We supply mixers to restaurants, hotel kitchens and small bakeries, for dough, batter and cream.
We need a three-speed planetary stand mixer for the worktop, run by one cook.

1. The bowl holds at least 18 litres to the rim and takes 8 kg of dough. At the slowest speed the dough resists the tool with up to 40 N m.
2. The tool turns at 90 to 120, 170 to 220 and 310 to 400 rpm. The cook picks the speed by hand with the machine stopped, and the control must reach its place at the first try.
3. The whisk stays at least 2 mm clear of the bowl, and passes within 6 mm of its floor and side.
4. Supply is 230 V, 50 Hz, single phase, from a 16 A socket.
5. It works within 600 mm width, 600 mm depth and 900 mm height, including everything that swings, but not the cord. It weighs at most 100 kg.
6. Bringing the bowl with 8 kg of dough into the mixing position takes no more than 150 N of hand force.
7. Bowl and tool come off without tools and are washed by hand every day. No grease may reach the food.
8. The tool runs only with its guard shut and the bowl in place. No hand can reach the moving tool. Nothing restarts by itself after a power cut.
9. We expect to sell 1,500 a year.
10. The maker is a general builder of kitchen machinery, with machining, gear cutting, sheet metal, welding and assembly. Outside suppliers provide castings, forgings, mouldings, heat treatment, coatings, motors and electrical parts.

**Design reasoning**

**What the dough asks of the drive**

1. *Power.* At about 107 rpm, 40 N m takes 40 × 11.2 = 450 W at the tool. I choose a 1.1 kW, 1,400 rpm single-phase motor, which leaves room for gear losses and stiff batches. Its torque is 1,100 / 146.6 = 7.5 N m.

2. *Gears, not one fixed ratio.* A single ratio with electronic speed control would have to be 1,400 / 353 = 4 : 1 to whisk. It would give 7.5 × 4 = 30 N m for dough, which is too little. A gearbox gives 7.5 × 1,400 / 107 = 98 N m before losses in the slow speed.

**Where the bowl, the motor and the tool go**

3. *Lower the bowl, don't tilt the head.* A tilting head would have to swing the whisk about 290 mm up out of a 300 mm deep bowl, with a 17 kg motor and all the gears on the hinge. A bowl that drops 91 mm is enough. The whisk's socket needs 45 mm to leave its shaft, and the whisk then comes away inside the bowl.

4. *Motor level, behind the gears.* Stood on top of the gear case it would reach 614 + 161 + 218 = 993 mm before any cover, over the 900 allowed. Lying over the column it keeps the machine 813 mm high.

5. *Frame.* Base, column, cradle and head are grey iron; the hollow ones have side walls of 7 to 8 mm. The mass limit allows it, and the cradle can run directly on guides ground on the column. The column's height keeps fingers safe under the cradle, whose apron shuts the column's slot. With the bowl down the apron ends 47 mm above the base and 47 − 13 = 34 above the column's raised seat, where a finger needs 25. A column 40 mm shorter would leave 7 mm above the base, and bring the bowl within about 5 mm of the base's legs instead of 31.

**Engaging three speeds from standstill**

6. *Train.* A four-start worm drives a 24-tooth bronze wheel, which turns the corner and reduces 6 : 1. A 17 : 34 pair drives the layshaft. From there 17 : 43, 25 : 35 or 34 : 26 drives the main shaft. These spur gears are module 2, in case-hardened steel.

7. *Slow speed through a freewheel.* With the dog sleeve centred, the 43-tooth gear takes the main shaft along through a sprag cage. In the other two speeds the shaft overruns it. The cage sees 7.5 × 6 × 2 × 43/17 = 228 N m before losses, against its rated 306. A starting or stalling motor gives more than 7.5 N m, and above 7.5 × 306/228 = 10 the rating is exceeded. The motor's greatest torque and the cage's peak rating must be compared before release.

8. *Sprung selector.* The sleeve has six dogs of 22.5° at each end. At standstill they meet tip to tip in 45 of every 60 degrees, so a rigid fork would block the lever three times in four. The lever's eccentric pin therefore works between two sprung pins in the fork. One gives way by up to 5 mm, more than the 4.5 to 4.8 mm of dog engagement. The lever reaches its detent, the machine starts on the freewheel, and the spring pushes the dogs home.

9. *Layshaft without a keyseat in its middle.* Its 17 pinion teeth run on down the shaft, turned down to a spline that drives the 34-tooth gear. The 29 mm core stays whole there.

**Reaching the whole bowl**

10. *Planetary head.* The carrier holds the tool shaft 44 mm off centre. A 19-tooth pinion rolls inside a fixed 63-tooth ring, so the tool makes 63/19 − 1 = 2.3 turns for each orbit, against it. The whisk's loops reach 111 mm from their own axis, which makes 155 mm in a bowl of 159 mm inside radius. The bowl's floor is flat out to 92 mm, more than 2 × 44 = 88, and the loops run level for 41 mm to each side of their axis. So the lowest ones sweep the floor's middle too. Over a floor flat to only 55 mm, loops that follow its curve would pass the middle at about 21 mm.

11. *Grease.* Lip seals close the main shaft and the tool shaft. The carrier's rim runs up into a groove of the ring gear and makes a well for the pinion's grease.

**A lift that holds itself up**

12. *Crank and rod.* Dough, bowl and cradle weigh about 200 N. An arm of 48 mm and a handle radius of 155 mm make that 200 × 48/155 = 62 N at the hand before friction. At the top the arm rests on its stop 11° past centre, so the load keeps the bowl up without a catch. A spring on the rod gives way if the bowl is blocked.

13. *Bowl.* It is 304 stainless, 1.2 mm thick. Two pins locate it, two hand latches hold it, and a stud at its rear enters a notch in the cradle.

**Guard and interlocks**

14. *Guard.* 33 wires of 4 mm stand at every 6°, at most 11.6 mm apart. Their hoop dips about 9 mm into the raised bowl. The guard turns aside round the ring gear. A fixed shield closes the rear, and its front edges are turned in to narrow the slot beside the guard.

15. *Two switches in series.* One rides in a notch of the guard's collar and is forced open as the guard turns. The other is pushed by the bowl's own stud, so an empty raised cradle doesn't close it. Both lie in the contactor's coil circuit, which holds itself in and so drops out in a power cut. The motor has a spring-applied brake of 8 N m, a little over its own 7.5. The brake is fed behind the contactor and closes when that drops out; without it the tool would run down freely after the guard opens.

**Making 1,500 a year**

- Frame, carrier and bearing lid: sand-cast iron, then machined. They need draft, fillets, and bearing seats cut in one set-up.
- Top lid: injection-moulded ABS, with walls of about 3 mm.
- Gears: turned, hobbed and case-hardened, with their bores ground. The ring gear is broached, so it is open at both ends.
- Worm wheel: phosphor bronze, with its teeth hobbed to the worm's shape.
- Bowl: spun in three stages, its bead rolled last.
- Shield: pressed along the axis, so that its edges draw with it.
- Flat pieces: laser-cut, and bent where needed.
- Guard and whisk: bent stainless wire. The guard is welded, and the whisk's loops are staked into an aluminium hub.
- Bought: motor, sprag cage, bearings, seals, switches, contactor, breaker, capacitors, buttons and fasteners.

**Order of assembly**

1. Screw the column to the base. Fit the cradle and its gibs, then rod, crank and bowl switch.
2. Build up the three gear shafts with the fork. Warm the head to 90 °C, so that the tight main bearing drops in, and lower the shafts in mesh.
3. Close the bearing lid. Fit the selector, then the ring gear with the guard on it.
4. Build up the carrier with the tool shaft, and fix it to the main shaft.
5. Fit the shield to the column. Lower the head in front of it, slide it back and screw it down.
6. Turn the motor in with its worm. Wire the machine and close the motor cover and the top lid.
7. Fit whisk and bowl. With the electrical cover off, set the height with the rod's nuts and set the bowl switch. Close the cover and test.

**Against the brief**

1. Bowl: met, 21.4 litres. Torque: met by calculation, 98 N m before losses. Kneading: open. The whisk's 3.2 mm wires can't replace a dough hook, and one for the same bayonet isn't in the model yet. The supplier must confirm 1.1 kW and the brake in a motor only 140 mm across and 218 long, 50 of them for the brake.
2. Speeds: met, 107, 193 and 353 rpm. Engagement at the first try: to be tested.
3. Whisk: met by calculation. The lowest loops pass the floor at 4.2 mm, its edge at about 5.2 and the curve beside it at 4.2 to 5. All four sets pass the upright wall at 159 − 155 = 4 mm. They follow it up to about 160 mm above the floor, where the bowl holds 10 litres, and turn in to the hub above that. At the floor's edge only 6 − 5.2 = 0.8 mm is left for errors of the spun bowl and the bent loops, so the first ones are to be measured.
4. Supply: met at the socket, with a 10 A breaker against 16 A. The motor takes 1,100/230 = 4.8 A before losses and power factor; its supplier must confirm a full-load current under 10 A.
5. Space: met. It takes 484 mm with both latches open, 540 mm with the crank swinging past the rear, and 813 mm of height. Mass: to be weighed. It is about 94 kg, and the electrical box named below takes up part of the 6 kg left.
6. Hand force: to be tested. I estimate about 120 N with 8 kg of dough and friction in the guides.
7. Removal without tools: met. Grease: to be tested. The guard turns aside but doesn't come off, so it is washed in place.
8. Interlocks and restart: met by the circuit. The brake stops the motor when the contactor drops out; the tool's run-down after the guard opens is to be tested. In slow speed the sprag cage still lets the tool coast, so that run-down must be tested by itself. Reach through the guard: missed. Behind slots of 10 to 12 mm ISO 13857 asks 100 mm, and the whisk's hub passes about 74 mm from the widest gaps. Wires at every 4.5° would narrow these to 7.7 mm, which needs only 20. Reach past the guard's edges: to be tested.
9. Volume: the processes suit it; not costed.
10. Maker: met, with castings, mouldings and heat treatment bought out.

Other weak spots: carrier and guard collar are earthed only through moving joints. The earthed motor frame and gear case part the carrier from everything live, so it needs no contact of its own. The guard's sprung ball presses on the ring gear, which is screwed to the earthed head; the resistance of that path must be measured. Contactor and capacitors sit in the column behind a plain cover. They need a splash-proof box on the outside of that cover, since inside the lift rod passes about 7 mm from the contactor. Even behind the crank's swing, 600 − 540 = 60 mm of depth are free. The box's size, its glands and new runs for the wires have to be worked out.

The model that follows still lacks the electrical box, the dough hook and the closer guard wires. It can't be released until these are in, the sprag cage is shown to bear the motor's greatest torque, the guard's earth path is measured and the tool's run-down is tested.

design.py (build123d, millimetres) builds the pieces and their assembly, and ends with product, the parts list, where each made piece names the folder of its shop programs. Part 1 of 4:

FILE: design.py
"""Planetary stand mixer, 20 l, three speeds."""
from collections import namedtuple
from functools import cache
from math import acos, asin, atan2, cos, degrees, hypot, pi, radians, sin, sqrt, tan

from build123d import *


Holes = namedtuple("Holes", "name kind d depth places along", defaults=[(0, 0, -1)])  # kind: drill, flat, ream, bore or tap
PITCH = {3: 0.5, 4: 0.7, 5: 0.8, 6: 1, 8: 1.25, 10: 1.5, 12: 1.75, 14: 2}
BEARINGS = {6004: (20, 42, 12, 27), 6204: (20, 47, 14, 28.6), 6205: (25, 52, 15, 33.6), "NJ204": (20, 47, 14, 29.7)}  # bore, outside, width, inner ring
UP, RIGHT, LEFT, REAR, FRONT = (0, 0, 1), (1, 0, 0), (-1, 0, 0), (0, 1, 0), (0, -1, 0)
DRAFT, WALL = 1.2, 8  # of the iron castings
TIGHT = 0.015  # what a seat is smaller than the bearing or pin that is pressed into it
EASY = 0.015  # H7: what a seat is larger than the bearing that slides into it
FAST = 0.02  # N7: what a seat is smaller than a bearing of the main shaft (clearance C3), whose load goes round with the carrier


def polar(r, angle, *z):
    return (r * cos(radians(angle)), r * sin(radians(angle)), *z)


def both(*points):
    """The points on the right, and their twins on the left."""
    return [(side * x, *rest) for x, *rest in points for side in (1, -1)]


def level(points, z):
    return [(x, y, z) for x, y in points]


def steps(z, *rows, edge=0.5):
    """Outline (r, z) of a stepped round, from z upward; a row is (diameter, where it ends). Corners are chamfered, but not beside a groove or a slight step."""
    d = [0, 0, *(row[0] for row in rows), 0, 0]
    points = []
    for k, (size, end) in enumerate(rows, 2):
        r = size / 2
        points += [(r - edge, z), (r, z + edge)] if d[k - 1] <= size - 2 * edge and d[k - 2] <= d[k - 1] else [(r, z)]
        points += [(r, end - edge), (r - edge, end)] if d[k + 1] < size and d[k + 2] <= d[k + 1] else [(r, end)]
        z = end
    return points


def bore(d, z0, z1, edge=0.5):
    """Outline (r, z) of a plain bore with chamfered mouths."""
    return [(d / 2 + edge, z0), (d / 2, z0 + edge), (d / 2, z1 - edge), (d / 2 + edge, z1)]


# ---- Base. All pieces of the frame have their origin on the bowl's axis, at their own underside.
BASE_HALF, BASE_FRONT, BASE_BACK, BASE_TOP, LEG_W = 200, -95, 320, 97, 68
BASE_NOSE_R, ARCH_Z, ARCH_FRONT, ARCH_BACK, BAY_CORNER, BAY_BACK = 40, 40, -44, 283, 80, 135
COLUMN_Z, PEDESTAL_HALF, FLARE_HALF = 110, 62, 125
ANCHORS = both((166, -56), (166, 288))
FOOT_BOLTS = both((39, 204), (39, 290))
CAPACITORS, EARTH_STUD, AIR_OUTLET = both((21, 262)), (26, 231), (-4, 218)
FOOT_SEAT = 88
BASE_UNDER = [Holes("SCREW SEATS", "flat", 18, 4, level(FOOT_BOLTS, FOOT_SEAT - 4), UP)]
BASE_JIG = [Holes("ANCHOR HOLES", "drill", 12, 24, level(ANCHORS, BASE_TOP))]
BASE_OVER = [Holes("COLUMN SCREW HOLES", "drill", 11, 24, level(FOOT_BOLTS, COLUMN_Z)),
             Holes("AIR OUTLET", "flat", 36, 24, level([AIR_OUTLET], COLUMN_Z)),
             Holes("CAPACITOR STUDS", "tap", 8, 24, level(CAPACITORS, COLUMN_Z)),
             Holes("EARTH SCREW", "tap", 5, 12, level([EARTH_STUD], COLUMN_Z))]

# ---- Column
HEAD_Z = 614
COLUMN_H, COLUMN_HALF, COLUMN_WALL = HEAD_Z - COLUMN_Z, 58, 7
COLUMN_FRONT, COLUMN_NOSE, COLUMN_BACK, COLUMN_TOP_BACK = 186, 122, 310, 270
COLUMN_BROW = [(COLUMN_NOSE, 425), (152, 387), (COLUMN_FRONT, 384)]  # it juts forward under the head, and bears the shield
COLUMN_BROW_INSIDE = [(COLUMN_NOSE + 9, 466), (150, 438), (175, 395), (COLUMN_FRONT + COLUMN_WALL, 392)]
COLUMN_LEAN = degrees(atan2(COLUMN_BACK - COLUMN_TOP_BACK, COLUMN_H))
GUIDE_Y, GUIDE_T, GUIDE_HALF, GUIDE_INNER, GUIDE_LOW, GUIDE_HIGH = 182, 12, 70, 48, 110, 366
COLUMN_PARTING = GUIDE_Y + GUIDE_T / 2 + 2
LUG_SLOT, REAR_WINDOW = (2, 56, 118, 248), (0, 68, 30, 280)  # middle, width, from, to
HEAD_BOLTS = both((39, 146), (39, 250))
CRANK_Y, CRANK_Z, CRANK_SEAT, CRANK_BOSS = 203, 435, 55, 21
STOP_SCREW = (-24, -7)  # from the crank's axis
CRANK_PLATE = [(-78, 19), (24, 14), (19, -12), (-13, -44), (-40, -20)]  # corners, from the crank's axis
COLUMN_REAR = Plane((0, COLUMN_BACK, 0), x_dir=LEFT, z_dir=(0, *polar(1, COLUMN_LEAN))).location
COVER_SCREWS = both((42, 56), (42, 284))  # on the rear face
LOOM_CLIPS = [(239, 440), (239, 555), (220, 592)]  # y and z on the right wall; the upper two keep the harness off the lift rod's hook
LEAD_DROP = 7  # under the head: the guard switch's cable runs straight into the column
GUARD_LEAD = (0, COLUMN_H - LEAD_DROP)

# ---- Cradle, latches and bowl
CRADLE_Z, ARM_H, PAD_Z, CRADLE_H = 232, 27, 30, 152
CRADLE_IN, CRADLE_OUT, CRADLE_TIP, CRADLE_HALF, RIB_T = 167, 198, -38, 88, 9
SLIDE_PLAY, GIB_T, GIB_IN, GIB_X = 0.2, 9.53, 61, 79
GIB_Y = GUIDE_Y + GUIDE_T + SLIDE_PLAY
GIB_SCREWS = [18, CRADLE_H / 2, CRADLE_H - 18]
BOWL_R, BOWL_T, BOWL_Z, BOWL_H, BOWL_FLAT = 160, 1.21, 98, 300, 92
RIM_R, RIM_BEND, BEAD_R, BEAD_ANGLE = 174, 6, 4, 220
EAR_T, EAR_H, EAR_HALF, EAR_FOOT, EAR_TOP, EAR_CORNER, EAR_BEND, EAR_HOLE, PIN_X = 2.66, 50, 34, 33, 29, 8, 3, 10.5, 180
LATCH_AT, LATCH_T, LATCH_NOSE, LATCH_TAIL, LATCH_LIFT, LATCH_GRIP, LATCH_W, LATCH_BEND = (192, 45), 3.04, 54, 24, 35, 26, 16, 5
LATCH_ANGLE = degrees(atan2(LATCH_AT[1], LATCH_AT[0] - PIN_X) + asin((LATCH_W / 2 + 5) / hypot(LATCH_AT[1], LATCH_AT[0] - PIN_X)))  # shut against the bowl pin
LATCH_SWING = 63.5
LATCH_RISE, LATCH_RAMP, RAMP_ANGLE = 0.2, 1, 20  # on its bevel the latch climbs onto the ear, against its wave washer
LATCH_Z = PAD_Z + EAR_T - LATCH_RISE
STUD_Z, STUD_D, STUD_L, STUD_FLAT, STUD_CONE = CRADLE_H - 12, 20, 20, 5, 30
APRON_T, APRON_HALF, APRON_L, APRON_FOOT, APRON_BEND, APRON_Y, APRON_SCREWS = 1.21, 40, 88, 17, 1.5, GUIDE_Y - 2, both((25, 10))  # it shuts the column's slot to fingers
BOWL_PIN = [(3.2, -16), (4, -15.2), (4, -3), (3, -3), (3, 0), (5, 0), (5, 9), (2.5, 14)]

# ---- Bowl lift
THROW, ROD_L, ROD_X, ROD_D, ROD_BEND, LIFT_SWING, STROKE = 48, 254, -16, 11.112, 17, 170, 91
ROD_TAIL, ROD_THREAD, HOOK_END, HOOK_PIN = 88, 122, 25, 2
CRANK_D, CRANK_NECK, CRANK_DROP, CRANK_SLANT, CRANK_BEND, CRANK_END = 15.875, 110, 155, 76, 24, 224
CRANK_REST = 27  # with the bowl down, handle and arm stand so far behind the plumb line, and the rod hangs plumb
ARM_X, ARM_T, ARM_HUB, ARM_FAN, ARM_EYE = 7.5, 12.7, 17, 31, 12
LUG_X, LUG_W, TRUNNION_H = -3, 16, 18
CLIP_Z = LUG_X + LUG_W - ROD_X + 0.3
TRUNNION = steps(-12, (24, LUG_X - ROD_X - 0.3), (11.95, CLIP_Z), (9, CLIP_Z + 1.15), (11.95, CLIP_Z + 3.5))
TRUNNION_Y, TRUNNION_Z = CRANK_Y + THROW * sin(radians(CRANK_REST)), COLUMN_Z + CRANK_Z - CRADLE_Z - THROW * cos(radians(CRANK_REST)) - ROD_L
LIFT_SPRING = dict(wire=4, outer=23, active_coils=6, free_length=54, fitted_length=47)
BOWL_PUSH, BOWL_SWITCH_TRAVEL = 4, 6
BOWL_SWITCH_Z, ROLLER_Y = CRADLE_Z + STUD_Z + STROKE - COLUMN_Z, BOWL_R + STUD_L - BOWL_PUSH  # only the stud of the raised bowl reaches its roller
# Two nuts clamp the switch between two spot faces of the column's wall, and set it by SWITCH_SET either way
SPOT_DEPTH, SWITCH_SET, PANEL_NUT_T = 1.5, 1.5, 3
SWITCH_SEAT, SWITCH_WALL = COLUMN_FRONT + SPOT_DEPTH, COLUMN_WALL - 2 * SPOT_DEPTH
SWITCH_BUSH = SWITCH_WALL + 2 * (PANEL_NUT_T + SWITCH_SET)

# ---- Head. Heights from here on count from its underside.
HEAD_R, HEAD_BACK, HEAD_H, BELLY, BELLY_R, TAIL_R, FLOOR = 98, 272, 136, 2, 16, 30, 12
NECK_R, CASE_BACK, MOTOR_Y, MOTOR_Z, MOTOR_R, MOTOR_L, SPIGOT = 86, 114, 130, 86, 70, 218, 50
POCKET_X, POCKET_Y = 66, 60  # the dry corner behind the buttons
PANEL_X, PANEL_T, SELECTOR_Y, SELECTOR_Z = 95, 3.04, 15, 79
PANEL = Pos(PANEL_X, SELECTOR_Y, SELECTOR_Z) * Rot(0, 90, 0)  # its x points down, its y to the rear
PANEL_MIDDLE, PANEL_SIZE, PANEL_PITCH = (12, 47), (76, 150), (62, 132)
PANEL_SCREWS = [(PANEL_MIDDLE[0] + x, PANEL_MIDDLE[1] + y) for x, y in both((PANEL_PITCH[0] / 2, PANEL_PITCH[1] / 2), (PANEL_PITCH[0] / 2, -PANEL_PITCH[1] / 2))]
LAMP_AT, STOP_AT, START_AT, BUTTON_WINDOW = (-12, 75), (12, 75), (36, 75), (74, 28)
NAME_PLATE, NAME_PLATE_AT = (96, 29, 0.61), (186, 86)
AIR_SLOTS, AIR_SLOT = both(*[(72, 146 + 16 * k) for k in range(6)]), (24, 10)  # the motor's air leaves through the floor

# ---- Gearbox: worm 6 : 1, input 2 : 1, then 43 : 17, 35 : 25 or 26 : 34, and the planet 63 : 19
# The case is packed with grease, and its lid, the motor and the control plate lie on liquid sealant; neither is drawn
MODULE, BACKLASH = 2, 0.15
STARTS, WHEEL_TEETH, LEAD_ANGLE, WORM_L, WORM_PLAY = 4, 24, 13, 44, 0.3
PINION_TEETH, UPPER_TEETH, LOWER_TEETH, FIRST_TEETH, SECOND_TEETH, THIRD_TEETH = 17, 34, 25, 43, 35, 26
RING_TEETH, PLANET_TEETH = 63, 19
WORM_R, WHEEL_R = STARTS * MODULE / sin(radians(LEAD_ANGLE)) / 2, WHEEL_TEETH * MODULE / cos(radians(LEAD_ANGLE)) / 2
LEAD = STARTS * pi * MODULE / cos(radians(LEAD_ANGLE))
CENTRES, HOB_R, THROAT_R, WHEEL_RIM, ROOT_R = WORM_R + WHEEL_R, WORM_R + 1.25 * MODULE, WORM_R - MODULE, WHEEL_R + 1.5 * MODULE, 1.25
LAY_ANGLE, ORBIT_ANGLE, ORBIT = 146, 124, MODULE * (RING_TEETH - PLANET_TEETH) / 2
LAY = polar(MODULE * (PINION_TEETH + FIRST_TEETH) / 2, LAY_ANGLE)
INPUT_ANGLE = degrees(acos((-CENTRES - LAY[0]) / (MODULE * (PINION_TEETH + UPPER_TEETH) / 2)))
INPUT = (-CENTRES, LAY[1] + MODULE * (PINION_TEETH + UPPER_TEETH) / 2 * sin(radians(INPUT_ANGLE)))
SEAT_20, SEAT_25, SEAT_30 = 20.01, 25.01, 30.01  # k5
SEAL_TRACK = 24.95  # a bearing passes over it
ABUTMENT = 26  # of the 6004 bearings of layshaft and input shaft
LOW_SEAT, TOP_SEAT, END_FLOAT = 28, 153, 0.4  # where the lower and the upper bearings end
LAY_W, WHEEL_W, GEAR_W, GEAR_HUB, SPACER_L, BUSH_L, FLANGE = 20, 18, 16, 2, 44, 25.3, 4
LOWER_Z = LOW_SEAT + 3
WHEEL_Z = LOWER_Z + SPACER_L + GEAR_HUB
UPPER_Z, FIRST_Z, FIRST_W = WHEEL_Z + LAY_W, 119, 16
DOGS, DOG_H, DOG_D, DOG_ANGLE, SHIFT = 6, 5, 46, 22.5, 8
SLEEVE_L, SLEEVE_D, SLEEVE_BORE, GROOVE_D, GROOVE_W = 24, 58, 38, 50, 8
SLEEVE_Z = LOW_SEAT + FLANGE + GEAR_W + DOG_H + 0.5
SHIFT_ROD, FORK_FACE, FORK_JAW, FORK_PLAY = (52, -12), 67, 34, 0.3
# The eccentric pin lies between two sprung pins. One of them gives way while the dogs stand tip to tip, and pushes them home at the start
BARREL, BARREL_R, GIVE, PIN_NOSE, PIN_SEAT, PIN_COLLAR, PLUG_L = (56, SELECTOR_Y - SHIFT / 2), 10, 5, 4.05, 13, 3, 10
FORK_SPRING = dict(wire=1.2, outer=11, active_coils=5, free_length=22, fitted_length=16)
PLUG_Z = PIN_SEAT + PIN_COLLAR + FORK_SPRING["fitted_length"]
FORK_PIN = steps(PIN_NOSE, (9.95, PIN_SEAT), (11.7, PIN_SEAT + PIN_COLLAR), (8, PLUG_Z - GIVE), edge=0.3)
FORK_SLOT_Z, BARREL_END = SELECTOR_Z - SHIFT - SLEEVE_Z - SLEEVE_L / 2, PLUG_Z + PLUG_L
CARRIER_Z, CARRIER_T, CARRIER_R, CARRIER_HUB, BOSS_Z, BOSS_R, END_WASHER_T = -46, 7, 77.5, -58, -120, 29, 6
WELL_RIM, WELL_WALL, BOSS_TOP = 10, 5, -36
PLANET_Z, PLANET_W, TOOL_SEAT, TOOL_END, TOOL_PIN_Z = -34, 20, -111, -176, -152
CIRCLIP_Z, CIRCLIP_GROOVE = TOOL_SEAT + BEARINGS[6204][2], (49.5, 1.85)  # DIN 472 47, over the lower tool bearing
MAIN_SHAFT = steps(CARRIER_HUB - END_WASHER_T - 12, (12, CARRIER_HUB - 3), (9.4, CARRIER_HUB + 0.3), (21, CARRIER_HUB + 2), (22, -6), (SEAL_TRACK, LOW_SEAT - 16), (SEAT_25, LOW_SEAT + 0.5), (SEAT_30, LOW_SEAT + BUSH_L),
                   (SLEEVE_BORE - 0.05, FIRST_Z - BUSH_L), (SEAT_30, FIRST_Z + FIRST_W - 0.5), (SEAT_20, TOP_SEAT))
# The lay pinion's teeth run on down the shaft as a spline. The upper lay gear is centred on their ground tips and driven in its hub, so no keyseat lies where the shaft bends most
# The hub's bore clears the hob's root fillets, and the flanks' play takes up what the quench moves, so the ground seat alone centres the gear
LOWER_BORE, UPPER_BORE, SPLINE_D, SPLINE_BORE, SPLINE_L, SPLINE_PLAY, LAY_HUB = 28, 35, 34, 32, 10, 0.2, 42
INPUT_PINION, LAY_PINION = (WHEEL_Z + WHEEL_W, UPPER_Z + LAY_W), (LOWER_Z + LAY_W + GEAR_HUB + 1, FIRST_Z + FIRST_W)
LAYSHAFT, INPUT_SHAFT = (steps(LOW_SEAT - 12, (SEAT_20, LOWER_Z), *body, (MODULE * (PINION_TEETH + 2), high), (ABUTMENT, TOP_SEAT - 12), (SEAT_20, TOP_SEAT)) for body, high in (
    ([(LOWER_BORE, LAY_PINION[0]), (SPLINE_D, UPPER_Z + 0.5), (UPPER_BORE, UPPER_Z + LAY_W)], LAY_PINION[1]), ([(25, INPUT_PINION[0])], INPUT_PINION[1])))
TOOL_SHAFT = steps(TOOL_END, (SEAL_TRACK, TOOL_SEAT), (SEAT_20, PLANET_Z - 1), (18, PLANET_Z + PLANET_W + 1.6), (9.4, PLANET_Z + PLANET_W + 4.5), (12, -2))
SPACER, LAY_SPACER, TOOL_SPACER = ((steps(0, (outside, length), edge=0.3), bore(inside, 0, length, 0.3)) for inside, outside, length in (
    (25.2, 30, SPACER_L), (SPLINE_D + 0.2, 40, SPACER_L - SPLINE_L), (20.2, 24, PLANET_Z - TOOL_SEAT - 28)))
SHAFT_RING = steps(0, (ABUTMENT, 1), (34, LOWER_Z - LOW_SEAT), edge=0.2), bore(20.1, 0, LOWER_Z - LOW_SEAT, 0.2)  # stepped, to touch the inner ring only
RACE_IN, RACE_OUT, CAGE_W = 49.72, 66.38, 13.5  # the races of a DC4972 sprag cage
HUB_BORE, PILOT_D, PILOT_T, PILOT_PLAY = 30.03, 70, 2, 0.06  # the first gear runs on two pilots, the freewheel hub's flange and the main ring
FREEWHEEL_HUB = steps(0, (PILOT_D - PILOT_PLAY, PILOT_T), (RACE_IN, FIRST_W), edge=0.2), bore(HUB_BORE, 0, FIRST_W)
MAIN_RING = steps(0, (PILOT_D - PILOT_PLAY, PILOT_T), (28, 4), edge=0.2), bore(20.03, 0, 4, 0.2)
FIRST_BORE = [*bore(PILOT_D, 0, PILOT_T, 0.2)[:2], (PILOT_D / 2, PILOT_T + 0.1), *bore(RACE_OUT, PILOT_T + 0.1, FIRST_W - 0.1, 0.2), (PILOT_D / 2, FIRST_W - 0.1), *bore(PILOT_D, 0, FIRST_W + PILOT_T, 0.2)[2:]]
END_WASHER = steps(0, (30, END_WASHER_T), edge=0.2), bore(12.5, 0, END_WASHER_T)  # it covers the carrier's keyway
BUSH = steps(0, (33, 1), (44, FLANGE), (33.94, BUSH_L), edge=0.3), bore(30.03, 0, BUSH_L, 0.3)
SLEEVE = (steps(-DOG_H, (DOG_D, 0), (SLEEVE_D, (SLEEVE_L - GROOVE_W) / 2), (GROOVE_D, (SLEEVE_L + GROOVE_W) / 2), (SLEEVE_D, SLEEVE_L), (DOG_D, SLEEVE_L + DOG_H)),
          bore(SLEEVE_BORE, -DOG_H, SLEEVE_L + DOG_H))
WORM = steps(0, (2 * (WORM_R + MODULE), WORM_L)), bore(19, 0, WORM_L)
KEY_FIT = 0.02  # P9
KEYWAYS = {18: (6, 11.8), 19: (6, 12.3), 22: (6, 13.8), 25: (8, 15.8), LOWER_BORE: (8, 17.3), SLEEVE_BORE: (8.1, 21.5), HUB_BORE: (8, 18.3)}  # DIN 6885: bore, then width and floor from the axis
# A keyseat: middle, length, width, floor from the axis
MAIN_SEATS = [(-31, 45, 6, 7.5), (SLEEVE_Z + SHIFT + SLEEVE_L / 2, 32, 8, 14.3), (FIRST_Z + FIRST_W / 2, FIRST_W + 8, 8, 11)]  # the last has a twin opposite
LAY_SEATS = [(LOWER_Z + LAY_W / 2, 18, 8, 10)]
INPUT_SEATS = [(WHEEL_Z + (WHEEL_W - GEAR_HUB) / 2, 18, 8, 8.5)]
TOOL_SEATS = [(PLANET_Z + PLANET_W / 2 + 0.5, 20, 6, 5.5)]
WORM_WHEEL = steps(0, (2 * WHEEL_RIM, WHEEL_W), (34, WHEEL_W + GEAR_HUB)), bore(25, 0, WHEEL_W + GEAR_HUB)
Gear = namedtuple("Gear", "teeth width bore hub dogs", defaults=[None, False])
UPPER_GEAR, LOWER_GEAR = Gear(UPPER_TEETH, LAY_W, UPPER_BORE, (LAY_HUB, SPLINE_L)), Gear(LOWER_TEETH, LAY_W, LOWER_BORE, (LAY_HUB, GEAR_HUB))
FIRST_GEAR = Gear(FIRST_TEETH, FIRST_W, RACE_OUT, (78, PILOT_T))
SECOND_GEAR, THIRD_GEAR = (Gear(teeth, GEAR_W, 34, (DOG_D, DOG_H), True) for teeth in (SECOND_TEETH, THIRD_TEETH))
STEPPED_BORES = {FIRST_GEAR: FIRST_BORE, UPPER_GEAR: [*bore(UPPER_BORE, 0, LAY_W, 0.3)[:2], (UPPER_BORE / 2, LAY_W), *bore(SPLINE_BORE, LAY_W, LAY_W + SPLINE_L)]}
PLANET = Gear(PLANET_TEETH, PLANET_W, 18, (28, GEAR_HUB))
RING_R, RING_H, LIP_R, LIP_H, RING_PCR = 84, 33, 87, 5, 75
RING_GROOVE, RING_SEAT = (10, 7), 16  # the carrier's rim runs in the groove, under the screws' heads
RING = steps(-RING_H, (2 * LIP_R, LIP_H - RING_H), (2 * RING_R, 0)), bore(MODULE * (RING_TEETH - 1.6), -RING_H, 0)

RING_SCREWS, RING_DOWELS = [polar(RING_PCR, a) for a in (0, 90, 180, 270)], [polar(RING_PCR, a) for a in (45, 205)]
LID_SCREWS, LID_DOWELS = [polar(81, -45), polar(81, -135), (-84, -12), (-80, 118), (26, 121), (78, 52)], [polar(81, -70), (-20, 121)]
CASE_LID_T, CASE_LID_R, CASE_LID_Y, CASE_LID_SLOPE, POSTS, POST_H, ROD_BOSS_H = 8, 94, 4, 15, both((66, 104)), 34, 18
LAND, GEAR_RECESS, FILLER_AT, FILLER_D = 10, (82, 2.5), (20, 84), 24  # land: the width of the lid's joint
MOTOR_BOLTS = both((50, 36), (50, -36))

# ---- Speed selector: lever down is second speed, level first
DISC_L, DETENT_R, DETENT_ANGLE, DETENT_HOLE, BALL_R, CROSS_PIN_Z = 26, 12.5, 135, 6, 4, -7.5
O_RING_Z, O_RING_D, O_RING_GROOVE = -3, 39, 2.8  # for an O-ring 39 x 2
DISC_BORE, LEAD_IN, LEAD_IN_ANGLE = 42, 1.8, 20  # the head's bore, and the cone that leads the O-ring into it (ISO 3601-2)

DISC = steps(-DISC_L, (41.9, O_RING_Z - O_RING_GROOVE / 2), (O_RING_D, O_RING_Z + O_RING_GROOVE / 2), (41.9, -0.2)), [(6, -13), (6, -0.7), (6.5, -0.2)]
HUB_BASE, HUB_TOP, HUB_CONE, HUB_END, LEVER_Z = 32, 22, 17, 38, 27
HUB = [*steps(-12, (11.95, PANEL_T), (HUB_BASE, HUB_CONE))[:-2], (HUB_BASE / 2, HUB_CONE), (HUB_TOP / 2, HUB_END), (HUB_TOP / 2 - 2, HUB_END + 1.5)]
LEVER_SPLAY = degrees(atan2((HUB_BASE - HUB_TOP) / 2, HUB_END - HUB_CONE))
LEVER_SEAT = Pos(HUB_BASE / 2 - (LEVER_Z - HUB_CONE) * tan(radians(LEVER_SPLAY)), 0, LEVER_Z) * Rot(0, 90 - LEVER_SPLAY, 0)
LEVER = [(4.9, -15), (6, -13.9), (6, -3), (4.7, -3), (4.7, 0), (7, 0), (12, 54), (12, 76), (10, 78)]
DETENT_SPRING = dict(wire=1.1, outer=7.8, active_coils=7, free_length=21, fitted_length=15)
BALL_Z, BALL_SEAT = (-sqrt(BALL_R ** 2 - (d / 2) ** 2) for d in (DETENT_HOLE, DETENT_SPRING["outer"] - 2 * DETENT_SPRING["wire"]))
DISC_OUTSIDE = [Holes("DETENT BORE", "flat", 2 * BALL_R + 0.2, -BALL_SEAT - BALL_Z + DETENT_SPRING["fitted_length"] - 0.2, [polar(DETENT_R, DETENT_ANGLE, -0.2)])]
DISC_INSIDE = [Holes("ECCENTRIC PIN", "ream", 8 - TIGHT, 10, [(SHIFT, 0, -DISC_L)], UP)]

# ---- Top lid and motor cover
TOP_T, BAND_R, BAND_Z, BAND_H, TOP_Z, ROOF_HALF, ROOF_SLOPE = 2.8, 102, 129, 10.5, 199, 52, 21
TOP_ROWS = [(136, 99, 0, 274), (158, 94, 9, 270), (175, 88, 19, 263), (188, 81, 28, 252), (203, 70, 39, 232)]  # height, half width, middle of the nose, rear
COWL_T, COWL_L, COWL_R, COWL_BEND, COWL_SCREWS = 0.91, 98, 72, 8, both((30, 0))
VENTS = [polar(r, 360 * (k + 0.5) / n) for r, n in ((14, 6), (29, 6), (43, 20), (56, 26)) for k in range(n)] + [(0, 0)]

# ---- Guard
COLLAR_R, COLLAR_H, COLLAR_SEAM, GUARD_PLAY = 92, 31, -12, 0.2
COLLAR = (steps(-COLLAR_H, (2 * COLLAR_R, COLLAR_SEAM - 1), (2 * COLLAR_R - 2, COLLAR_SEAM + 1), (2 * COLLAR_R, -0.5)),
          [(LIP_R + GUARD_PLAY, -COLLAR_H), (LIP_R + GUARD_PLAY, LIP_H - RING_H), (RING_R + GUARD_PLAY, LIP_H - RING_H), (RING_R + GUARD_PLAY, -0.5)])
WIRE_D, WIRE_R, WIRES, WIRE_STEP, HOOP_D, HOOP_ARC = 4, 89.6, 33, 6, 7.938, 198
GUARD_WIRE = [4, (43, 6), 10, (-20, 260), 4]  # feeds, and bends as (angle, radius)
SHIELD, SHIELD_T, SHIELD_SCREW_ANGLES = [(101, -16), (138, -64), (165, -119)], 1.21, (76, 104)
SHIELD_LIP, SHIELD_LIP_R, SHIELD_BEND = 11, 100.5, 2.5  # both front edges are turned in, and shut the gap beside the guard to fingers
BLOCK_ANGLE, BLOCK_L, BLOCK_W, BLOCK_T, BLOCK_Z, BLOCK_SCREW = -90, 54, 10, 3.04, -21, -103
POST_ANGLE, GUARD_POST_R, SHUT_ANGLE, CAM_Z, PLUNGER_ANGLE, GUARD_SWING = 105, 96, 101.1, -5.5, -5, 146.75
GUARD_SWITCH_Y, GUARD_DETENT, SWITCH_HOLES, SWITCH_T = 105, 2.8, [(11.1, 5.15), (-11.1, -5.15)], 10  # the switch has the V3 pattern
CAM_DIP, CAM_ANGLE, CAM_R = 2.5, 20, 6  # shut, the switch's roller lies in a notch of the collar; any turn forces it up a ramp and opens the contact
GUARD_SWITCH_TRAVEL = 3.5

# ---- Whisk: four sets of three loops, which cross one above the other
SOCKET_TOP, DISC_TOP, DISC_T, DISC_R, SOCKET_R = -131, -178, 16, 62, 23
BAYONET, BAYONET_W, NOTCH = 60, 10.4, 7
NOTCH_Z = TOOL_PIN_Z + 5 - BAYONET_W / 2
WHISK_HUB = ([(DISC_R - 2, DISC_TOP - DISC_T), (DISC_R, DISC_TOP - DISC_T + 2), (DISC_R, DISC_TOP - 8), (DISC_R - 6, DISC_TOP - 3), (42, DISC_TOP - 2), (40, DISC_TOP), (SOCKET_R + 1, DISC_TOP),
              (SOCKET_R, DISC_TOP + 1), (SOCKET_R, SOCKET_TOP - 5), (SOCKET_R - 2, SOCKET_TOP - 4), (SOCKET_R - 2, SOCKET_TOP - 1), (SOCKET_R - 3, SOCKET_TOP)],
             [(12.5, TOOL_END - NOTCH - 2), (12.5, SOCKET_TOP - 1), (13.5, SOCKET_TOP)])
LOOP_D, LOOP_HALF, LOOP_GAP, LOOP_GRIP, LOOP_SETS = 3.2, 52, 11, 10, 4
LOOP_Z, LOOP_STEP = DISC_TOP - DISC_T + LOOP_GRIP, 6
LOOP_ENDS = [tuple((Rot(0, 0, 180 / LOOP_SETS * k) * Pos(LOOP_HALF, LOOP_GAP * j, DISC_TOP - DISC_T)).position) for k in range(2 * LOOP_SETS) for j in (-1, 0, 1)]
WHISK_HOLES = [Holes("HOLES FOR THE LOOPS", "drill", LOOP_D, LOOP_GRIP, LOOP_ENDS, UP)]


def on(place, points):
    return [tuple((place * Pos(x, y)).position) for x, y in points]


def radial(name, kind, d, depth, r, angle, z):
    return Holes(name, kind, d, depth, [polar(r, angle, z)], polar(-1, angle, 0))


def shield_seat(angle):
    """On the inside of the shield, halfway down, facing inward."""
    arc = Edge.make_three_point_arc(*[(r, 0, z) for r, z in SHIELD])
    return Rot(0, 0, angle) * Plane(arc @ 0.5, x_dir=REAR, z_dir=Vector(REAR).cross(arc % 0.5)).location


def into(seat, depth=0):
    """The place and direction of a hole under a screw's seat."""
    return [tuple((seat * Pos(0, 0, -depth)).position)], tuple(-Plane(seat).z_dir)


COLUMN_SIDE = [Holes("CRANK BEARING", "ream", 16, 38, [(CRANK_SEAT, CRANK_Y, CRANK_Z)], LEFT),
               Holes("STOP SCREW CLEARANCE", "drill", 8.5, 20, [(CRANK_SEAT, CRANK_Y + STOP_SCREW[0], CRANK_Z + STOP_SCREW[1])], LEFT),
               Holes("STOP SCREW", "tap", 8, 38, [(CRANK_SEAT, CRANK_Y + STOP_SCREW[0], CRANK_Z + STOP_SCREW[1])], LEFT)]
COLUMN_FACE = [Holes("SEAT OF THE BOWL SWITCH", "flat", 26, SPOT_DEPTH, [(0, COLUMN_FRONT, BOWL_SWITCH_Z)], REAR),
               Holes("BOWL SWITCH", "drill", 12.2, 9, [(0, COLUMN_FRONT, BOWL_SWITCH_Z)], REAR),
               Holes("LEAD OF THE GUARD SWITCH", "drill", 9, 9, [(GUARD_LEAD[0], COLUMN_NOSE, GUARD_LEAD[1])], REAR)]
COLUMN_INSIDE = [Holes("INNER SEAT OF THE BOWL SWITCH", "flat", 18.5, 4, [(0, SWITCH_SEAT + SWITCH_WALL, BOWL_SWITCH_Z)], REAR)]
COLUMN_JIG = [Holes("FOOT", "tap", 10, 22, level(FOOT_BOLTS, 0), UP), Holes("TOP", "tap", 10, 22, level(HEAD_BOLTS, COLUMN_H)),
              Holes("COVER", "tap", 4, 9, on(COLUMN_REAR, COVER_SCREWS), into(COLUMN_REAR)[1]),
              *(Holes("SHIELD", "tap", 5, 18, *into(Pos(0, 0, COLUMN_H) * shield_seat(a))) for a in SHIELD_SCREW_ANGLES)]
CRADLE_REAR = [Holes("GIB SCREWS", "tap", 8, 16, both(*[(GIB_X, GIB_Y, z) for z in GIB_SCREWS]), FRONT)]
CRADLE_OVER = [Holes("BOWL PINS", "tap", 8, 18, both((PIN_X, 0, PAD_Z))), Holes("LATCH SCREWS", "tap", 6, 12, both((*LATCH_AT, LATCH_Z)))]
CRADLE_JIG = [Holes("TRUNNION", "ream", 12, LUG_W + 2, [(LUG_X + LUG_W + 1, TRUNNION_Y, TRUNNION_Z)], LEFT),
              Holes("APRON", "tap", 4, 9, [(x, APRON_Y - y, 0) for x, y in APRON_SCREWS], UP)]
HEAD_OVER = [Holes("MAIN SEAL", "bore", 40, LOW_SEAT + 1, [(0, 0, LOW_SEAT)]), Holes("MAIN BEARING", "bore", 52 - FAST, 15, [(0, 0, LOW_SEAT)]),
             Holes("BEARING RELIEFS", "flat", 35, 14, level([LAY, INPUT], LOW_SEAT)), Holes("LAY AND INPUT BEARINGS", "bore", BEARINGS[6004][1] + EASY, 12, level([LAY, INPUT], LOW_SEAT)),
             Holes("SHIFT ROD", "ream", 12 - TIGHT, 11, level([SHIFT_ROD], LOW_SEAT)),
             Holes("SCREW SEATS", "flat", 18, 17, level(HEAD_BOLTS, FLOOR + 16)),
             Holes("LID DOWELS", "ream", 6 - TIGHT, 10, level(LID_DOWELS, HEAD_H)), Holes("LID SCREWS", "tap", 6, 14, level(LID_SCREWS, HEAD_H))]
CABLE_WAY, AIR_WAY = (34, 214), (-15, 198)
HEAD_UNDER = [Holes("COLUMN SCREW HOLES", "drill", 11, FLOOR + 2, level(HEAD_BOLTS, 0), UP), Holes("CABLE WAY", "flat", 30, FLOOR + 2, level([CABLE_WAY], 0), UP),
              Holes("AIR WAY", "flat", 50, FLOOR + 2, level([AIR_WAY], 0), UP),
              Holes("RING DOWELS", "ream", 8 - TIGHT, 6, level(RING_DOWELS, 0), UP), Holes("RING SCREWS", "tap", 8, 16, level(RING_SCREWS, 0), UP),
              Holes("GUARD POST", "drill", 6, 12, [polar(GUARD_POST_R, POST_ANGLE, 0)], UP),
              Holes("GUARD SWITCH", "tap", 3, 7, [(x, GUARD_SWITCH_Y + y, 0) for x, y in SWITCH_HOLES], UP)]
HEAD_REAR = [Holes("MOTOR SPIGOT", "bore", SPIGOT, MOTOR_Y - CASE_BACK + 3, [(0, MOTOR_Y, MOTOR_Z)], FRONT)]
HEAD_JIG = [Holes("MOTOR BOLTS", "tap", 6, 20, [(x, MOTOR_Y, MOTOR_Z + z) for x, z in MOTOR_BOLTS], FRONT)]
HEAD_SIDE = [Holes("SELECTOR DISC", "bore", DISC_BORE, 11, on(PANEL, [(0, 0)]), LEFT), Holes("PANEL SCREWS", "tap", 4, 11, on(PANEL, PANEL_SCREWS), LEFT)]
CASE_LID_HOLES = [Holes("BEARING RELIEFS", "flat", 35, TOP_SEAT - HEAD_H + 2, level([(0, 0), LAY, INPUT], 0), UP),
                  Holes("MAIN BEARING", "bore", 47 - FAST, TOP_SEAT - HEAD_H + END_FLOAT, [(0, 0, 0)], UP),
                  Holes("LAY AND INPUT BEARINGS", "bore", BEARINGS[6004][1] + EASY, TOP_SEAT - HEAD_H + END_FLOAT, level([LAY, INPUT], 0), UP),
                  Holes("SHIFT ROD", "ream", 12.03, 9.4, level([SHIFT_ROD], 0), UP), Holes("DOWELS", "ream", 6.03, CASE_LID_T + 1, level(LID_DOWELS, 0), UP),
                  Holes("SCREW HOLES", "drill", 6.6, CASE_LID_T + 1, level(LID_SCREWS, 0), UP), Holes("FILLER", "flat", FILLER_D, CASE_LID_T + 1, level([FILLER_AT], 0), UP)]
CASE_LID_JIG = [Holes("TOP LID SCREWS", "tap", 5, 12, level(POSTS, POST_H))]
RING_HOLES = [Holes("COUNTERBORES", "flat", 14, RING_SEAT, level(RING_SCREWS, -RING_H), UP)]
RING_JIG = [Holes("SCREW HOLES", "drill", 9, RING_H, level(RING_SCREWS, 0)), Holes("DOWELS", "ream", 8.03, RING_H, level(RING_DOWELS, 0)),
            *[radial("DETENT", "drill", GUARD_DETENT, 2, RING_R, a, CAM_Z) for a in (PLUNGER_ANGLE, PLUNGER_ANGLE - GUARD_SWING)]]
CARRIER_HOLES = [Holes("MAIN SHAFT", "ream", 22, -3 - CARRIER_HUB, [(0, 0, -6)]), Holes("TOOL SEAL", "bore", 40, PLANET_Z - BOSS_Z + 1, [(ORBIT, 0, PLANET_Z)]),
                 Holes("TOOL BEARINGS", "bore", 47 - TIGHT, PLANET_Z - TOOL_SEAT, [(ORBIT, 0, PLANET_Z)])]
CARRIER_UNDER = [Holes("WASHER SEAT", "flat", 30.5, CARRIER_HUB - BOSS_Z, [(0, 0, BOSS_Z)], UP)]
COLLAR_JIG = [radial("", "tap", d, 10, COLLAR_R, a, z) for d, a, z in ((4, BLOCK_SCREW, BLOCK_Z), (4, SHUT_ANGLE, BLOCK_Z), (6, PLUNGER_ANGLE, CAM_Z))]
TOOL_JIG = [Holes("TOOL PIN", "ream", 10 - TIGHT, 25, [(12.5, 0, TOOL_PIN_Z)], LEFT)]
HUB_JIG = [Holes("LEVER", "tap", 12, 18, *into(LEVER_SEAT)), Holes("CROSS PIN", "ream", 4, 12, [(0, 6, CROSS_PIN_Z)], FRONT)]
DISC_JIG = [Holes("CROSS PIN", "ream", 4 - TIGHT, 42, [(0, 21, CROSS_PIN_Z)], FRONT)]
TRUNNION_JIG = [Holes("LIFT ROD", "drill", 12.2, TRUNNION_H, [(TRUNNION_H / 2, 0, 0)], LEFT)]
ARM_JIG = [Holes("CRANK", "ream", 16, ARM_T, [(0, 0, ARM_T)]), Holes("ROD", "ream", 11.5, ARM_T, [(THROW, 0, ARM_T)]),
           Holes("CROSS PIN", "drill", 5, 36, [(-ARM_HUB, 0, ARM_T / 2)], RIGHT)]
COWL_HOLES = [Holes(name, "drill", d, 2, level(places, 0), UP) for name, d, places in (("VENTS", 10, VENTS), ("SCREWS", 4.5, COWL_SCREWS))]
SHIELD_HOLES = [Holes("SCREW", "drill", 5.5, 4, *into(shield_seat(a), -1)) for a in SHIELD_SCREW_ANGLES]
FORK_JIG = [Holes("SHIFT ROD", "ream", 12.03, 44, [(*SHIFT_ROD, 27)])]
FORK_OVER, FORK_UNDER = ([Holes(name, kind, d, depth, [(*BARREL, FORK_SLOT_Z + side * BARREL_END)], (0, 0, -side))
                          for name, kind, d, depth in (("PLUG", "tap", 14, PLUG_L + 4), ("SPRING", "flat", 12, BARREL_END - PIN_SEAT))] for side in (1, -1))
FORK_OVER += [Holes("PINS", "ream", 10, 2 * PIN_SEAT + 1, [(*BARREL, FORK_SLOT_Z + PIN_SEAT)])]


# ---- Features that many pieces share
def drill(table):
    """Cuts the holes. A tapped hole is drilled three pitches deeper than its thread, a reamed one 1 deeper."""
    for hole in table:
        with Locations(*[Plane(place, z_dir=hole.along) for place in hole.places]):
            Cylinder(hole.d / 2, hole.depth, align=ON, mode=Mode.SUBTRACT)
            if hole.kind == "drill":
                with Locations((0, 0, hole.depth)):
                    Cone(hole.d / 2, 0, 0.3 * hole.d, align=ON, mode=Mode.SUBTRACT)
            if hole.kind == "tap":
                Cylinder((hole.d - PITCH[hole.d]) / 2, hole.depth + 3 * PITCH[hole.d], align=ON, mode=Mode.SUBTRACT)
            if hole.kind == "ream":
                Cylinder(hole.d / 2 - 0.1, hole.depth + 1, align=ON, mode=Mode.SUBTRACT)


ON, UNDER = (Align.CENTER, Align.CENTER, Align.MIN), (Align.CENTER, Align.CENTER, Align.MAX)


def block(x, y, z, mode=Mode.ADD):
    with Locations((x[0], y[0], z[0])):
        Box(x[1] - x[0], y[1] - y[0], z[1] - z[0], align=Align.MIN, mode=mode)


def bosses(places, r, height, mode=Mode.ADD, taper=2):
    """Drafted bosses, of radius r at their free end; a negative height hangs down."""
    with Locations(*[Pos(*place) * Rot(180 * (height < 0), 0, 0) for place in places]):
        Cone(r + abs(height) * tan(radians(taper)), r, abs(height), align=ON, mode=mode)


def roots(part, z):
    """The edges where bosses stand on the level faces at z."""
    return [edge for face in part.faces().filter_by(Plane.XY).filter_by_position(Axis.Z, z - 0.01, z + 0.01) for wire in face.inner_wires() for edge in wire.edges()]


def turned(outside, inside=None):
    """A round piece from its outlines; a bore that starts above the lower end is blind."""
    inside = inside or [(0, outside[-1][1])]
    closed = [] if inside[0][1] == outside[0][1] else [(0, inside[0][1])] * (inside[0][0] > 0) + [(0, outside[0][1])]
    with BuildPart() as piece:
        with BuildSketch(Plane.XZ):
            Polygon(*outside, *inside[::-1], *closed, align=None)
        revolve(axis=Axis.Z)
    return piece.part


def keyway(d, twin=False):
    width, floor = KEYWAYS[d]
    block((-floor * twin, floor), (-width / 2, width / 2), (-200, 200), Mode.SUBTRACT)


def keyed_shaft(outline, seats, pinion=None, holes=(), twins=()):
    with BuildPart() as shaft:
        add(turned(outline))
        if pinion:
            add(tooth_gaps(PINION_TEETH, *pinion), mode=Mode.SUBTRACT)
        for angle, rows in ((0, seats), (180, twins)):
            for middle, length, width, floor in rows:
                with BuildSketch(Plane.YZ.rotated((0, 0, angle)).offset(floor)):
                    with Locations((0, middle)):
                        SlotOverall(length, width - KEY_FIT, rotation=90)
                extrude(amount=12, mode=Mode.SUBTRACT)
        drill(holes)
    return shaft.part


def tooth_outline(teeth, thin=BACKLASH, tip=1.1, root=1.25):
    """Involute teeth of 20 degrees, one of them on +x; tip and root in modules from the pitch circle."""
    pitch_r, pressure = teeth * MODULE / 2, radians(20)
    base_r, tip_r, root_r = pitch_r * cos(pressure), pitch_r + tip * MODULE, pitch_r - root * MODULE
    involute = lambda a: tan(a) - a
    half = lambda r: degrees(pi / 2 / teeth - thin / 2 / pitch_r + involute(pressure) - involute(acos(min(base_r / r, 1))))
    start = max(root_r, base_r)
    radii = [root_r] * (start > root_r) + [start + (tip_r - start) * f for f in (0, 0.1, 0.3, 0.6, 1)]
    edges = []
    for a in (360 * k / teeth for k in range(teeth)):
        edges += [Edge.make_spline([polar(r, a + side * half(r)) for r in radii]) for side in (-1, 1)]
        edges.append(Edge.make_three_point_arc(*[polar(tip_r, a + side * half(tip_r)) for side in (-1, 0, 1)]))
        edges.append(Edge.make_three_point_arc(polar(root_r, a + half(root_r)), polar(root_r, a + 180 / teeth), polar(root_r, a + 360 / teeth - half(root_r))))
    return Face(Wire(edges))


def tooth_gaps(teeth, z0, z1):
    """What the hob takes from a blank between two heights."""
    core = Solid.extrude(Pos(0, 0, z0) * tooth_outline(teeth), (0, 0, z1 - z0))
    return Solid.make_cylinder(MODULE * (teeth / 2 + 2), z1 - z0, Plane.XY.offset(z0)) - core


def dog_gaps(z0, z1):
    with BuildSketch(Plane.XY.offset(z0)) as gaps:
        with PolarLocations(0, DOGS):
            Polygon((0, 0), *[polar(DOG_D, side * (180 / DOGS - DOG_ANGLE / 2)) for side in (-1, 0, 1)], align=None)
    extrude(gaps.sketch, amount=z1 - z0, dir=UP, mode=Mode.SUBTRACT)


def gear_blank(gear):
    hub = [(gear.hub[0], gear.width + gear.hub[1])] if gear.hub else []
    outside = steps(0, (MODULE * (gear.teeth + 2), gear.width), *hub)
    return outside, STEPPED_BORES.get(gear) or bore(gear.bore, 0, outside[-1][1])

def cut_gear(gear):
    with BuildPart() as wheel:
        add(turned(*gear_blank(gear)))
        add(tooth_gaps(gear.teeth, -1, gear.width + 1), mode=Mode.SUBTRACT)
        if gear.dogs:
            dog_gaps(gear.width, gear.width + DOG_H)
        if gear.bore in KEYWAYS:
            keyway(gear.bore)
    return wheel.part


def wire_path(moves, start=(0, 0), heading=0):
    """The centre line of a bent wire in the XZ plane; a positive bend turns from +x toward +z."""
    at, way = Vector(start[0], 0, start[1]), Vector(cos(radians(heading)), 0, sin(radians(heading)))
    edges = []
    for move in moves:
        if isinstance(move, tuple):
            angle, r = move
            pivot = Axis(at + Vector(FRONT).cross(way) * (r if angle > 0 else -r), FRONT)
            edges.append(Edge.make_three_point_arc(*[pivot.position + (at - pivot.position).rotate(Axis((0, 0, 0), FRONT), angle * f) for f in (0, 0.5, 1)]))
        else:
            edges.append(Edge.make_line(at, at + way * move))
        at, way = edges[-1] @ 1, edges[-1] % 1
    return Wire(edges)


def bent(path, d):
    with BuildPart() as wire:
        with BuildSketch(Plane(path @ 0, z_dir=path % 0)):
            Circle(d / 2)
        sweep(path=path)
    return wire.part


def coil(spring):
    return ring(spring["outer"] - 2 * spring["wire"], spring["outer"], spring["fitted_length"])


def nosed(half, back, z=0, corner=0, middle=0):
    """The plan of the head: round in front, square behind."""
    with BuildSketch(Plane.XY.offset(z)) as plan:
        with BuildLine():
            Polyline((half, middle), (half, back), (-half, back), (-half, middle))
            ThreePointArc((-half, middle), (0, middle - half), (half, middle))
        make_face()
        if corner:
            fillet(plan.vertices().group_by(Axis.Y)[-1], corner)
    return plan.sketch.face()


# ---- Frame
def base_body(inset=0, below=0):
    """The base's outer skin, or with an inset the hollow under it."""
    half, inner, top = BASE_HALF - inset, BASE_HALF - LEG_W + inset, BASE_TOP - inset
    with BuildPart() as body:
        with BuildSketch(Plane.XY.offset(-below)) as plan:
            with BuildLine():
                Polyline((inner, BAY_CORNER + inset / 2), (inner, BASE_FRONT + inset), (half, BASE_FRONT + inset), (half, BASE_BACK - inset),
                         (-half, BASE_BACK - inset), (-half, BASE_FRONT + inset), (-inner, BASE_FRONT + inset), (-inner, BAY_CORNER + inset / 2))
                ThreePointArc((-inner, BAY_CORNER + inset / 2), (0, BAY_BACK + inset), (inner, BAY_CORNER + inset / 2))
            make_face()
        extrude(amount=top + below)
        draft(body.faces().filter_by(Plane.XY, reverse=True), Plane.XY, DRAFT)
        fillet(body.edges().filter_by(Axis.X).group_by(Axis.Z)[-1].group_by(Axis.Y)[0], BASE_NOSE_R - inset)
        fillet([e for e in body.edges() if e.bounding_box().max.Z > 1 and not (e.bounding_box().size.X > 1 and e.center().Y < 0)], 4 if inset else 7)
    return body.part


@cache
def base_skin(stock=0):
    with BuildPart() as skin:
        add(base_body(0, stock))
        with BuildSketch(Plane.XY.offset(BASE_TOP - 1)):
            with Locations((0, (GUIDE_Y + COLUMN_BACK + 2) / 2)):
                RectangleRounded(2 * FLARE_HALF, COLUMN_BACK - GUIDE_Y + 2, 6)
        extrude(amount=COLUMN_Z - BASE_TOP + 1 + stock, taper=3)
        with BuildSketch(Plane.XZ.offset(-BASE_BACK)):
            flare_r = ((FLARE_HALF - PEDESTAL_HALF) ** 2 / (COLUMN_Z - BASE_TOP) + COLUMN_Z - BASE_TOP) / 2
            with Locations(*both((FLARE_HALF, BASE_TOP + flare_r))):
                Circle(flare_r)
        extrude(amount=BASE_BACK, mode=Mode.SUBTRACT)
    return skin.part


@cache
def base_core(stock=0):
    """The hollow under the base, and the arches between its feet."""
    with BuildPart() as core:
        with BuildSketch(Plane.YZ) as arch:
            Polygon((ARCH_FRONT - 1, -10), (ARCH_BACK + 4, -10), (ARCH_BACK - 14, ARCH_Z), (ARCH_FRONT + 5, ARCH_Z), align=None)
            fillet(arch.vertices().group_by(Axis.Y)[-1], 8)
        extrude(amount=BASE_HALF + 5, both=True)
        with BuildSketch(Plane.XZ.offset(-BASE_BACK - 5)) as arch:  # between the rear feet
            Polygon((-140, -10), (140, -10), (128, ARCH_Z), (-128, ARCH_Z), align=None)
            fillet(arch.vertices().group_by(Axis.Y)[-1], 8)
        extrude(amount=30)
        add(base_body(0, stock), mode=Mode.INTERSECT)
        add(base_body(WALL, stock))
        bosses(level(ANCHORS, BASE_TOP - 5), 13, -14, Mode.SUBTRACT)
        bosses(level(FOOT_BOLTS, BASE_TOP - 5), 13, FOOT_SEAT - BASE_TOP + 3, Mode.SUBTRACT)
        fillet(roots(core, BASE_TOP - WALL), 2)
    return core.part


def make_base():
    with BuildPart() as base:
        add(base_skin())
        add(base_core(), mode=Mode.SUBTRACT)
        drill(BASE_JIG + BASE_UNDER + BASE_OVER)
    return base.part


def column_body(inset=0, past=0):
    """The column's outer skin, or with an inset its core; past: how far it runs on at both ends."""
    lean = tan(radians(COLUMN_LEAN))
    with BuildPart() as body:
        with BuildSketch(Plane.XZ.offset(-COLUMN_PARTING)) as section:
            with Locations((0, COLUMN_H / 2)):
                Rectangle(2 * (COLUMN_HALF - inset), COLUMN_H + 2 * past + 10)
        extrude(amount=140, both=True, taper=DRAFT)
        with BuildSketch(Plane.YZ) as side:
            low, high = -past - 10, COLUMN_H + past + 10
            brow = COLUMN_BROW_INSIDE if inset else COLUMN_BROW
            Polygon((COLUMN_FRONT + inset, low), (COLUMN_BACK - inset - low * lean, low), (COLUMN_BACK - inset - high * lean, high), (brow[0][0], high), *brow, align=None)
        extrude(amount=COLUMN_HALF + 5, both=True, mode=Mode.INTERSECT)
        fillet([e for e in body.edges() if e.length > COLUMN_H and e.center().Y > COLUMN_TOP_BACK - 20], 4 if inset else 8)
        fillet([e for e in body.edges() if e.bounding_box().size.X < 5 and e.bounding_box().size.Z > (300 if inset else 1) and e.center().Y < (200 if inset else 180)], 4)
    return body.part


def shield_room(t):
    """All that lies inside the shield's face, t outside its inner skin."""
    arc = Edge.make_three_point_arc(*SHIELD)
    with BuildPart() as room:
        with BuildSketch(Plane.XZ):
            with Locations(arc.arc_center):
                Circle(arc.radius + t)
            with Locations((0, SHIELD[2][1] - 12)):
                Rectangle(200, SHIELD[0][1] - SHIELD[2][1] + 24, align=Align.MIN, mode=Mode.INTERSECT)
        revolve(axis=Axis.Z)
    return room.part


def windows(rows, y0, y1):
    middle, width, low, high = rows
    with BuildSketch(Plane.XZ.offset(-y0)) as window:
        with Locations((middle, (low + high) / 2)):
            RectangleRounded(width, high - low, 8)
    return Solid.extrude(window.sketch.face(), (0, y1 - y0, 0))


@cache
def column_skin(stock=0):
    with BuildPart() as skin:
        add(column_body())
        add(Pos(0, 0, COLUMN_H) * shield_room(SHIELD_T), mode=Mode.SUBTRACT)
        with BuildSketch(Plane.XZ.offset(-COLUMN_PARTING)) as guides:
            with Locations(*both(((GUIDE_INNER + GUIDE_HALF + stock) / 2, (GUIDE_LOW + GUIDE_HIGH) / 2))):
                Rectangle(GUIDE_HALF + stock - GUIDE_INNER, GUIDE_HIGH - GUIDE_LOW)
        extrude(guides.sketch, amount=COLUMN_PARTING - GUIDE_Y + stock, dir=FRONT, taper=DRAFT * bool(stock))
        extrude(guides.sketch, amount=GUIDE_Y + GUIDE_T - COLUMN_PARTING + stock, dir=REAR, taper=DRAFT * bool(stock))
    return skin.part


@cache
def column_core(past=10):
    with BuildPart() as core:
        add(column_body(COLUMN_WALL, past))
        for places, z0, z1 in ((FOOT_BOLTS, -past - 10, 34), (HEAD_BOLTS, COLUMN_H - 34, COLUMN_H + past + 10)):
            with BuildSketch(Plane.XY.offset(z0)) as corners:
                for x, y in places:
                    with Locations((x * 1.25, y + (9 if y > 230 else -9))):
                        RectangleRounded(42, 40, 10)
            extrude(amount=z1 - z0, mode=Mode.SUBTRACT)
        with BuildSketch(Plane.YZ.offset(CRANK_BOSS)):
            with Locations((CRANK_Y, CRANK_Z)):
                Circle(17)
                with Locations(STOP_SCREW):
                    Circle(10)
            make_hull()
        extrude(amount=COLUMN_HALF, mode=Mode.SUBTRACT)
        add(windows(LUG_SLOT, COLUMN_FRONT - past, COLUMN_FRONT + 20))
        add(windows(REAR_WINDOW, COLUMN_TOP_BACK - 5, COLUMN_BACK + past))
    return core.part


def crank_plate_outline(grow=0):
    with BuildSketch() as outline:
        Polygon(*CRANK_PLATE[::-1], align=None)
        fillet(outline.vertices(), 9)
        if grow:
            offset(amount=grow)
    return outline.face()


def make_column():
    with BuildPart() as column:
        add(column_skin())
        add(column_core(), mode=Mode.SUBTRACT)
        block((-100, 100), (100, 330), (0, COLUMN_H), Mode.INTERSECT)
        extrude(Plane.YZ.offset(CRANK_SEAT) * Pos(CRANK_Y, CRANK_Z) * crank_plate_outline(1), amount=5, dir=RIGHT, mode=Mode.SUBTRACT)
        drill(COLUMN_SIDE + COLUMN_FACE + COLUMN_INSIDE + COLUMN_JIG)
    return column.part
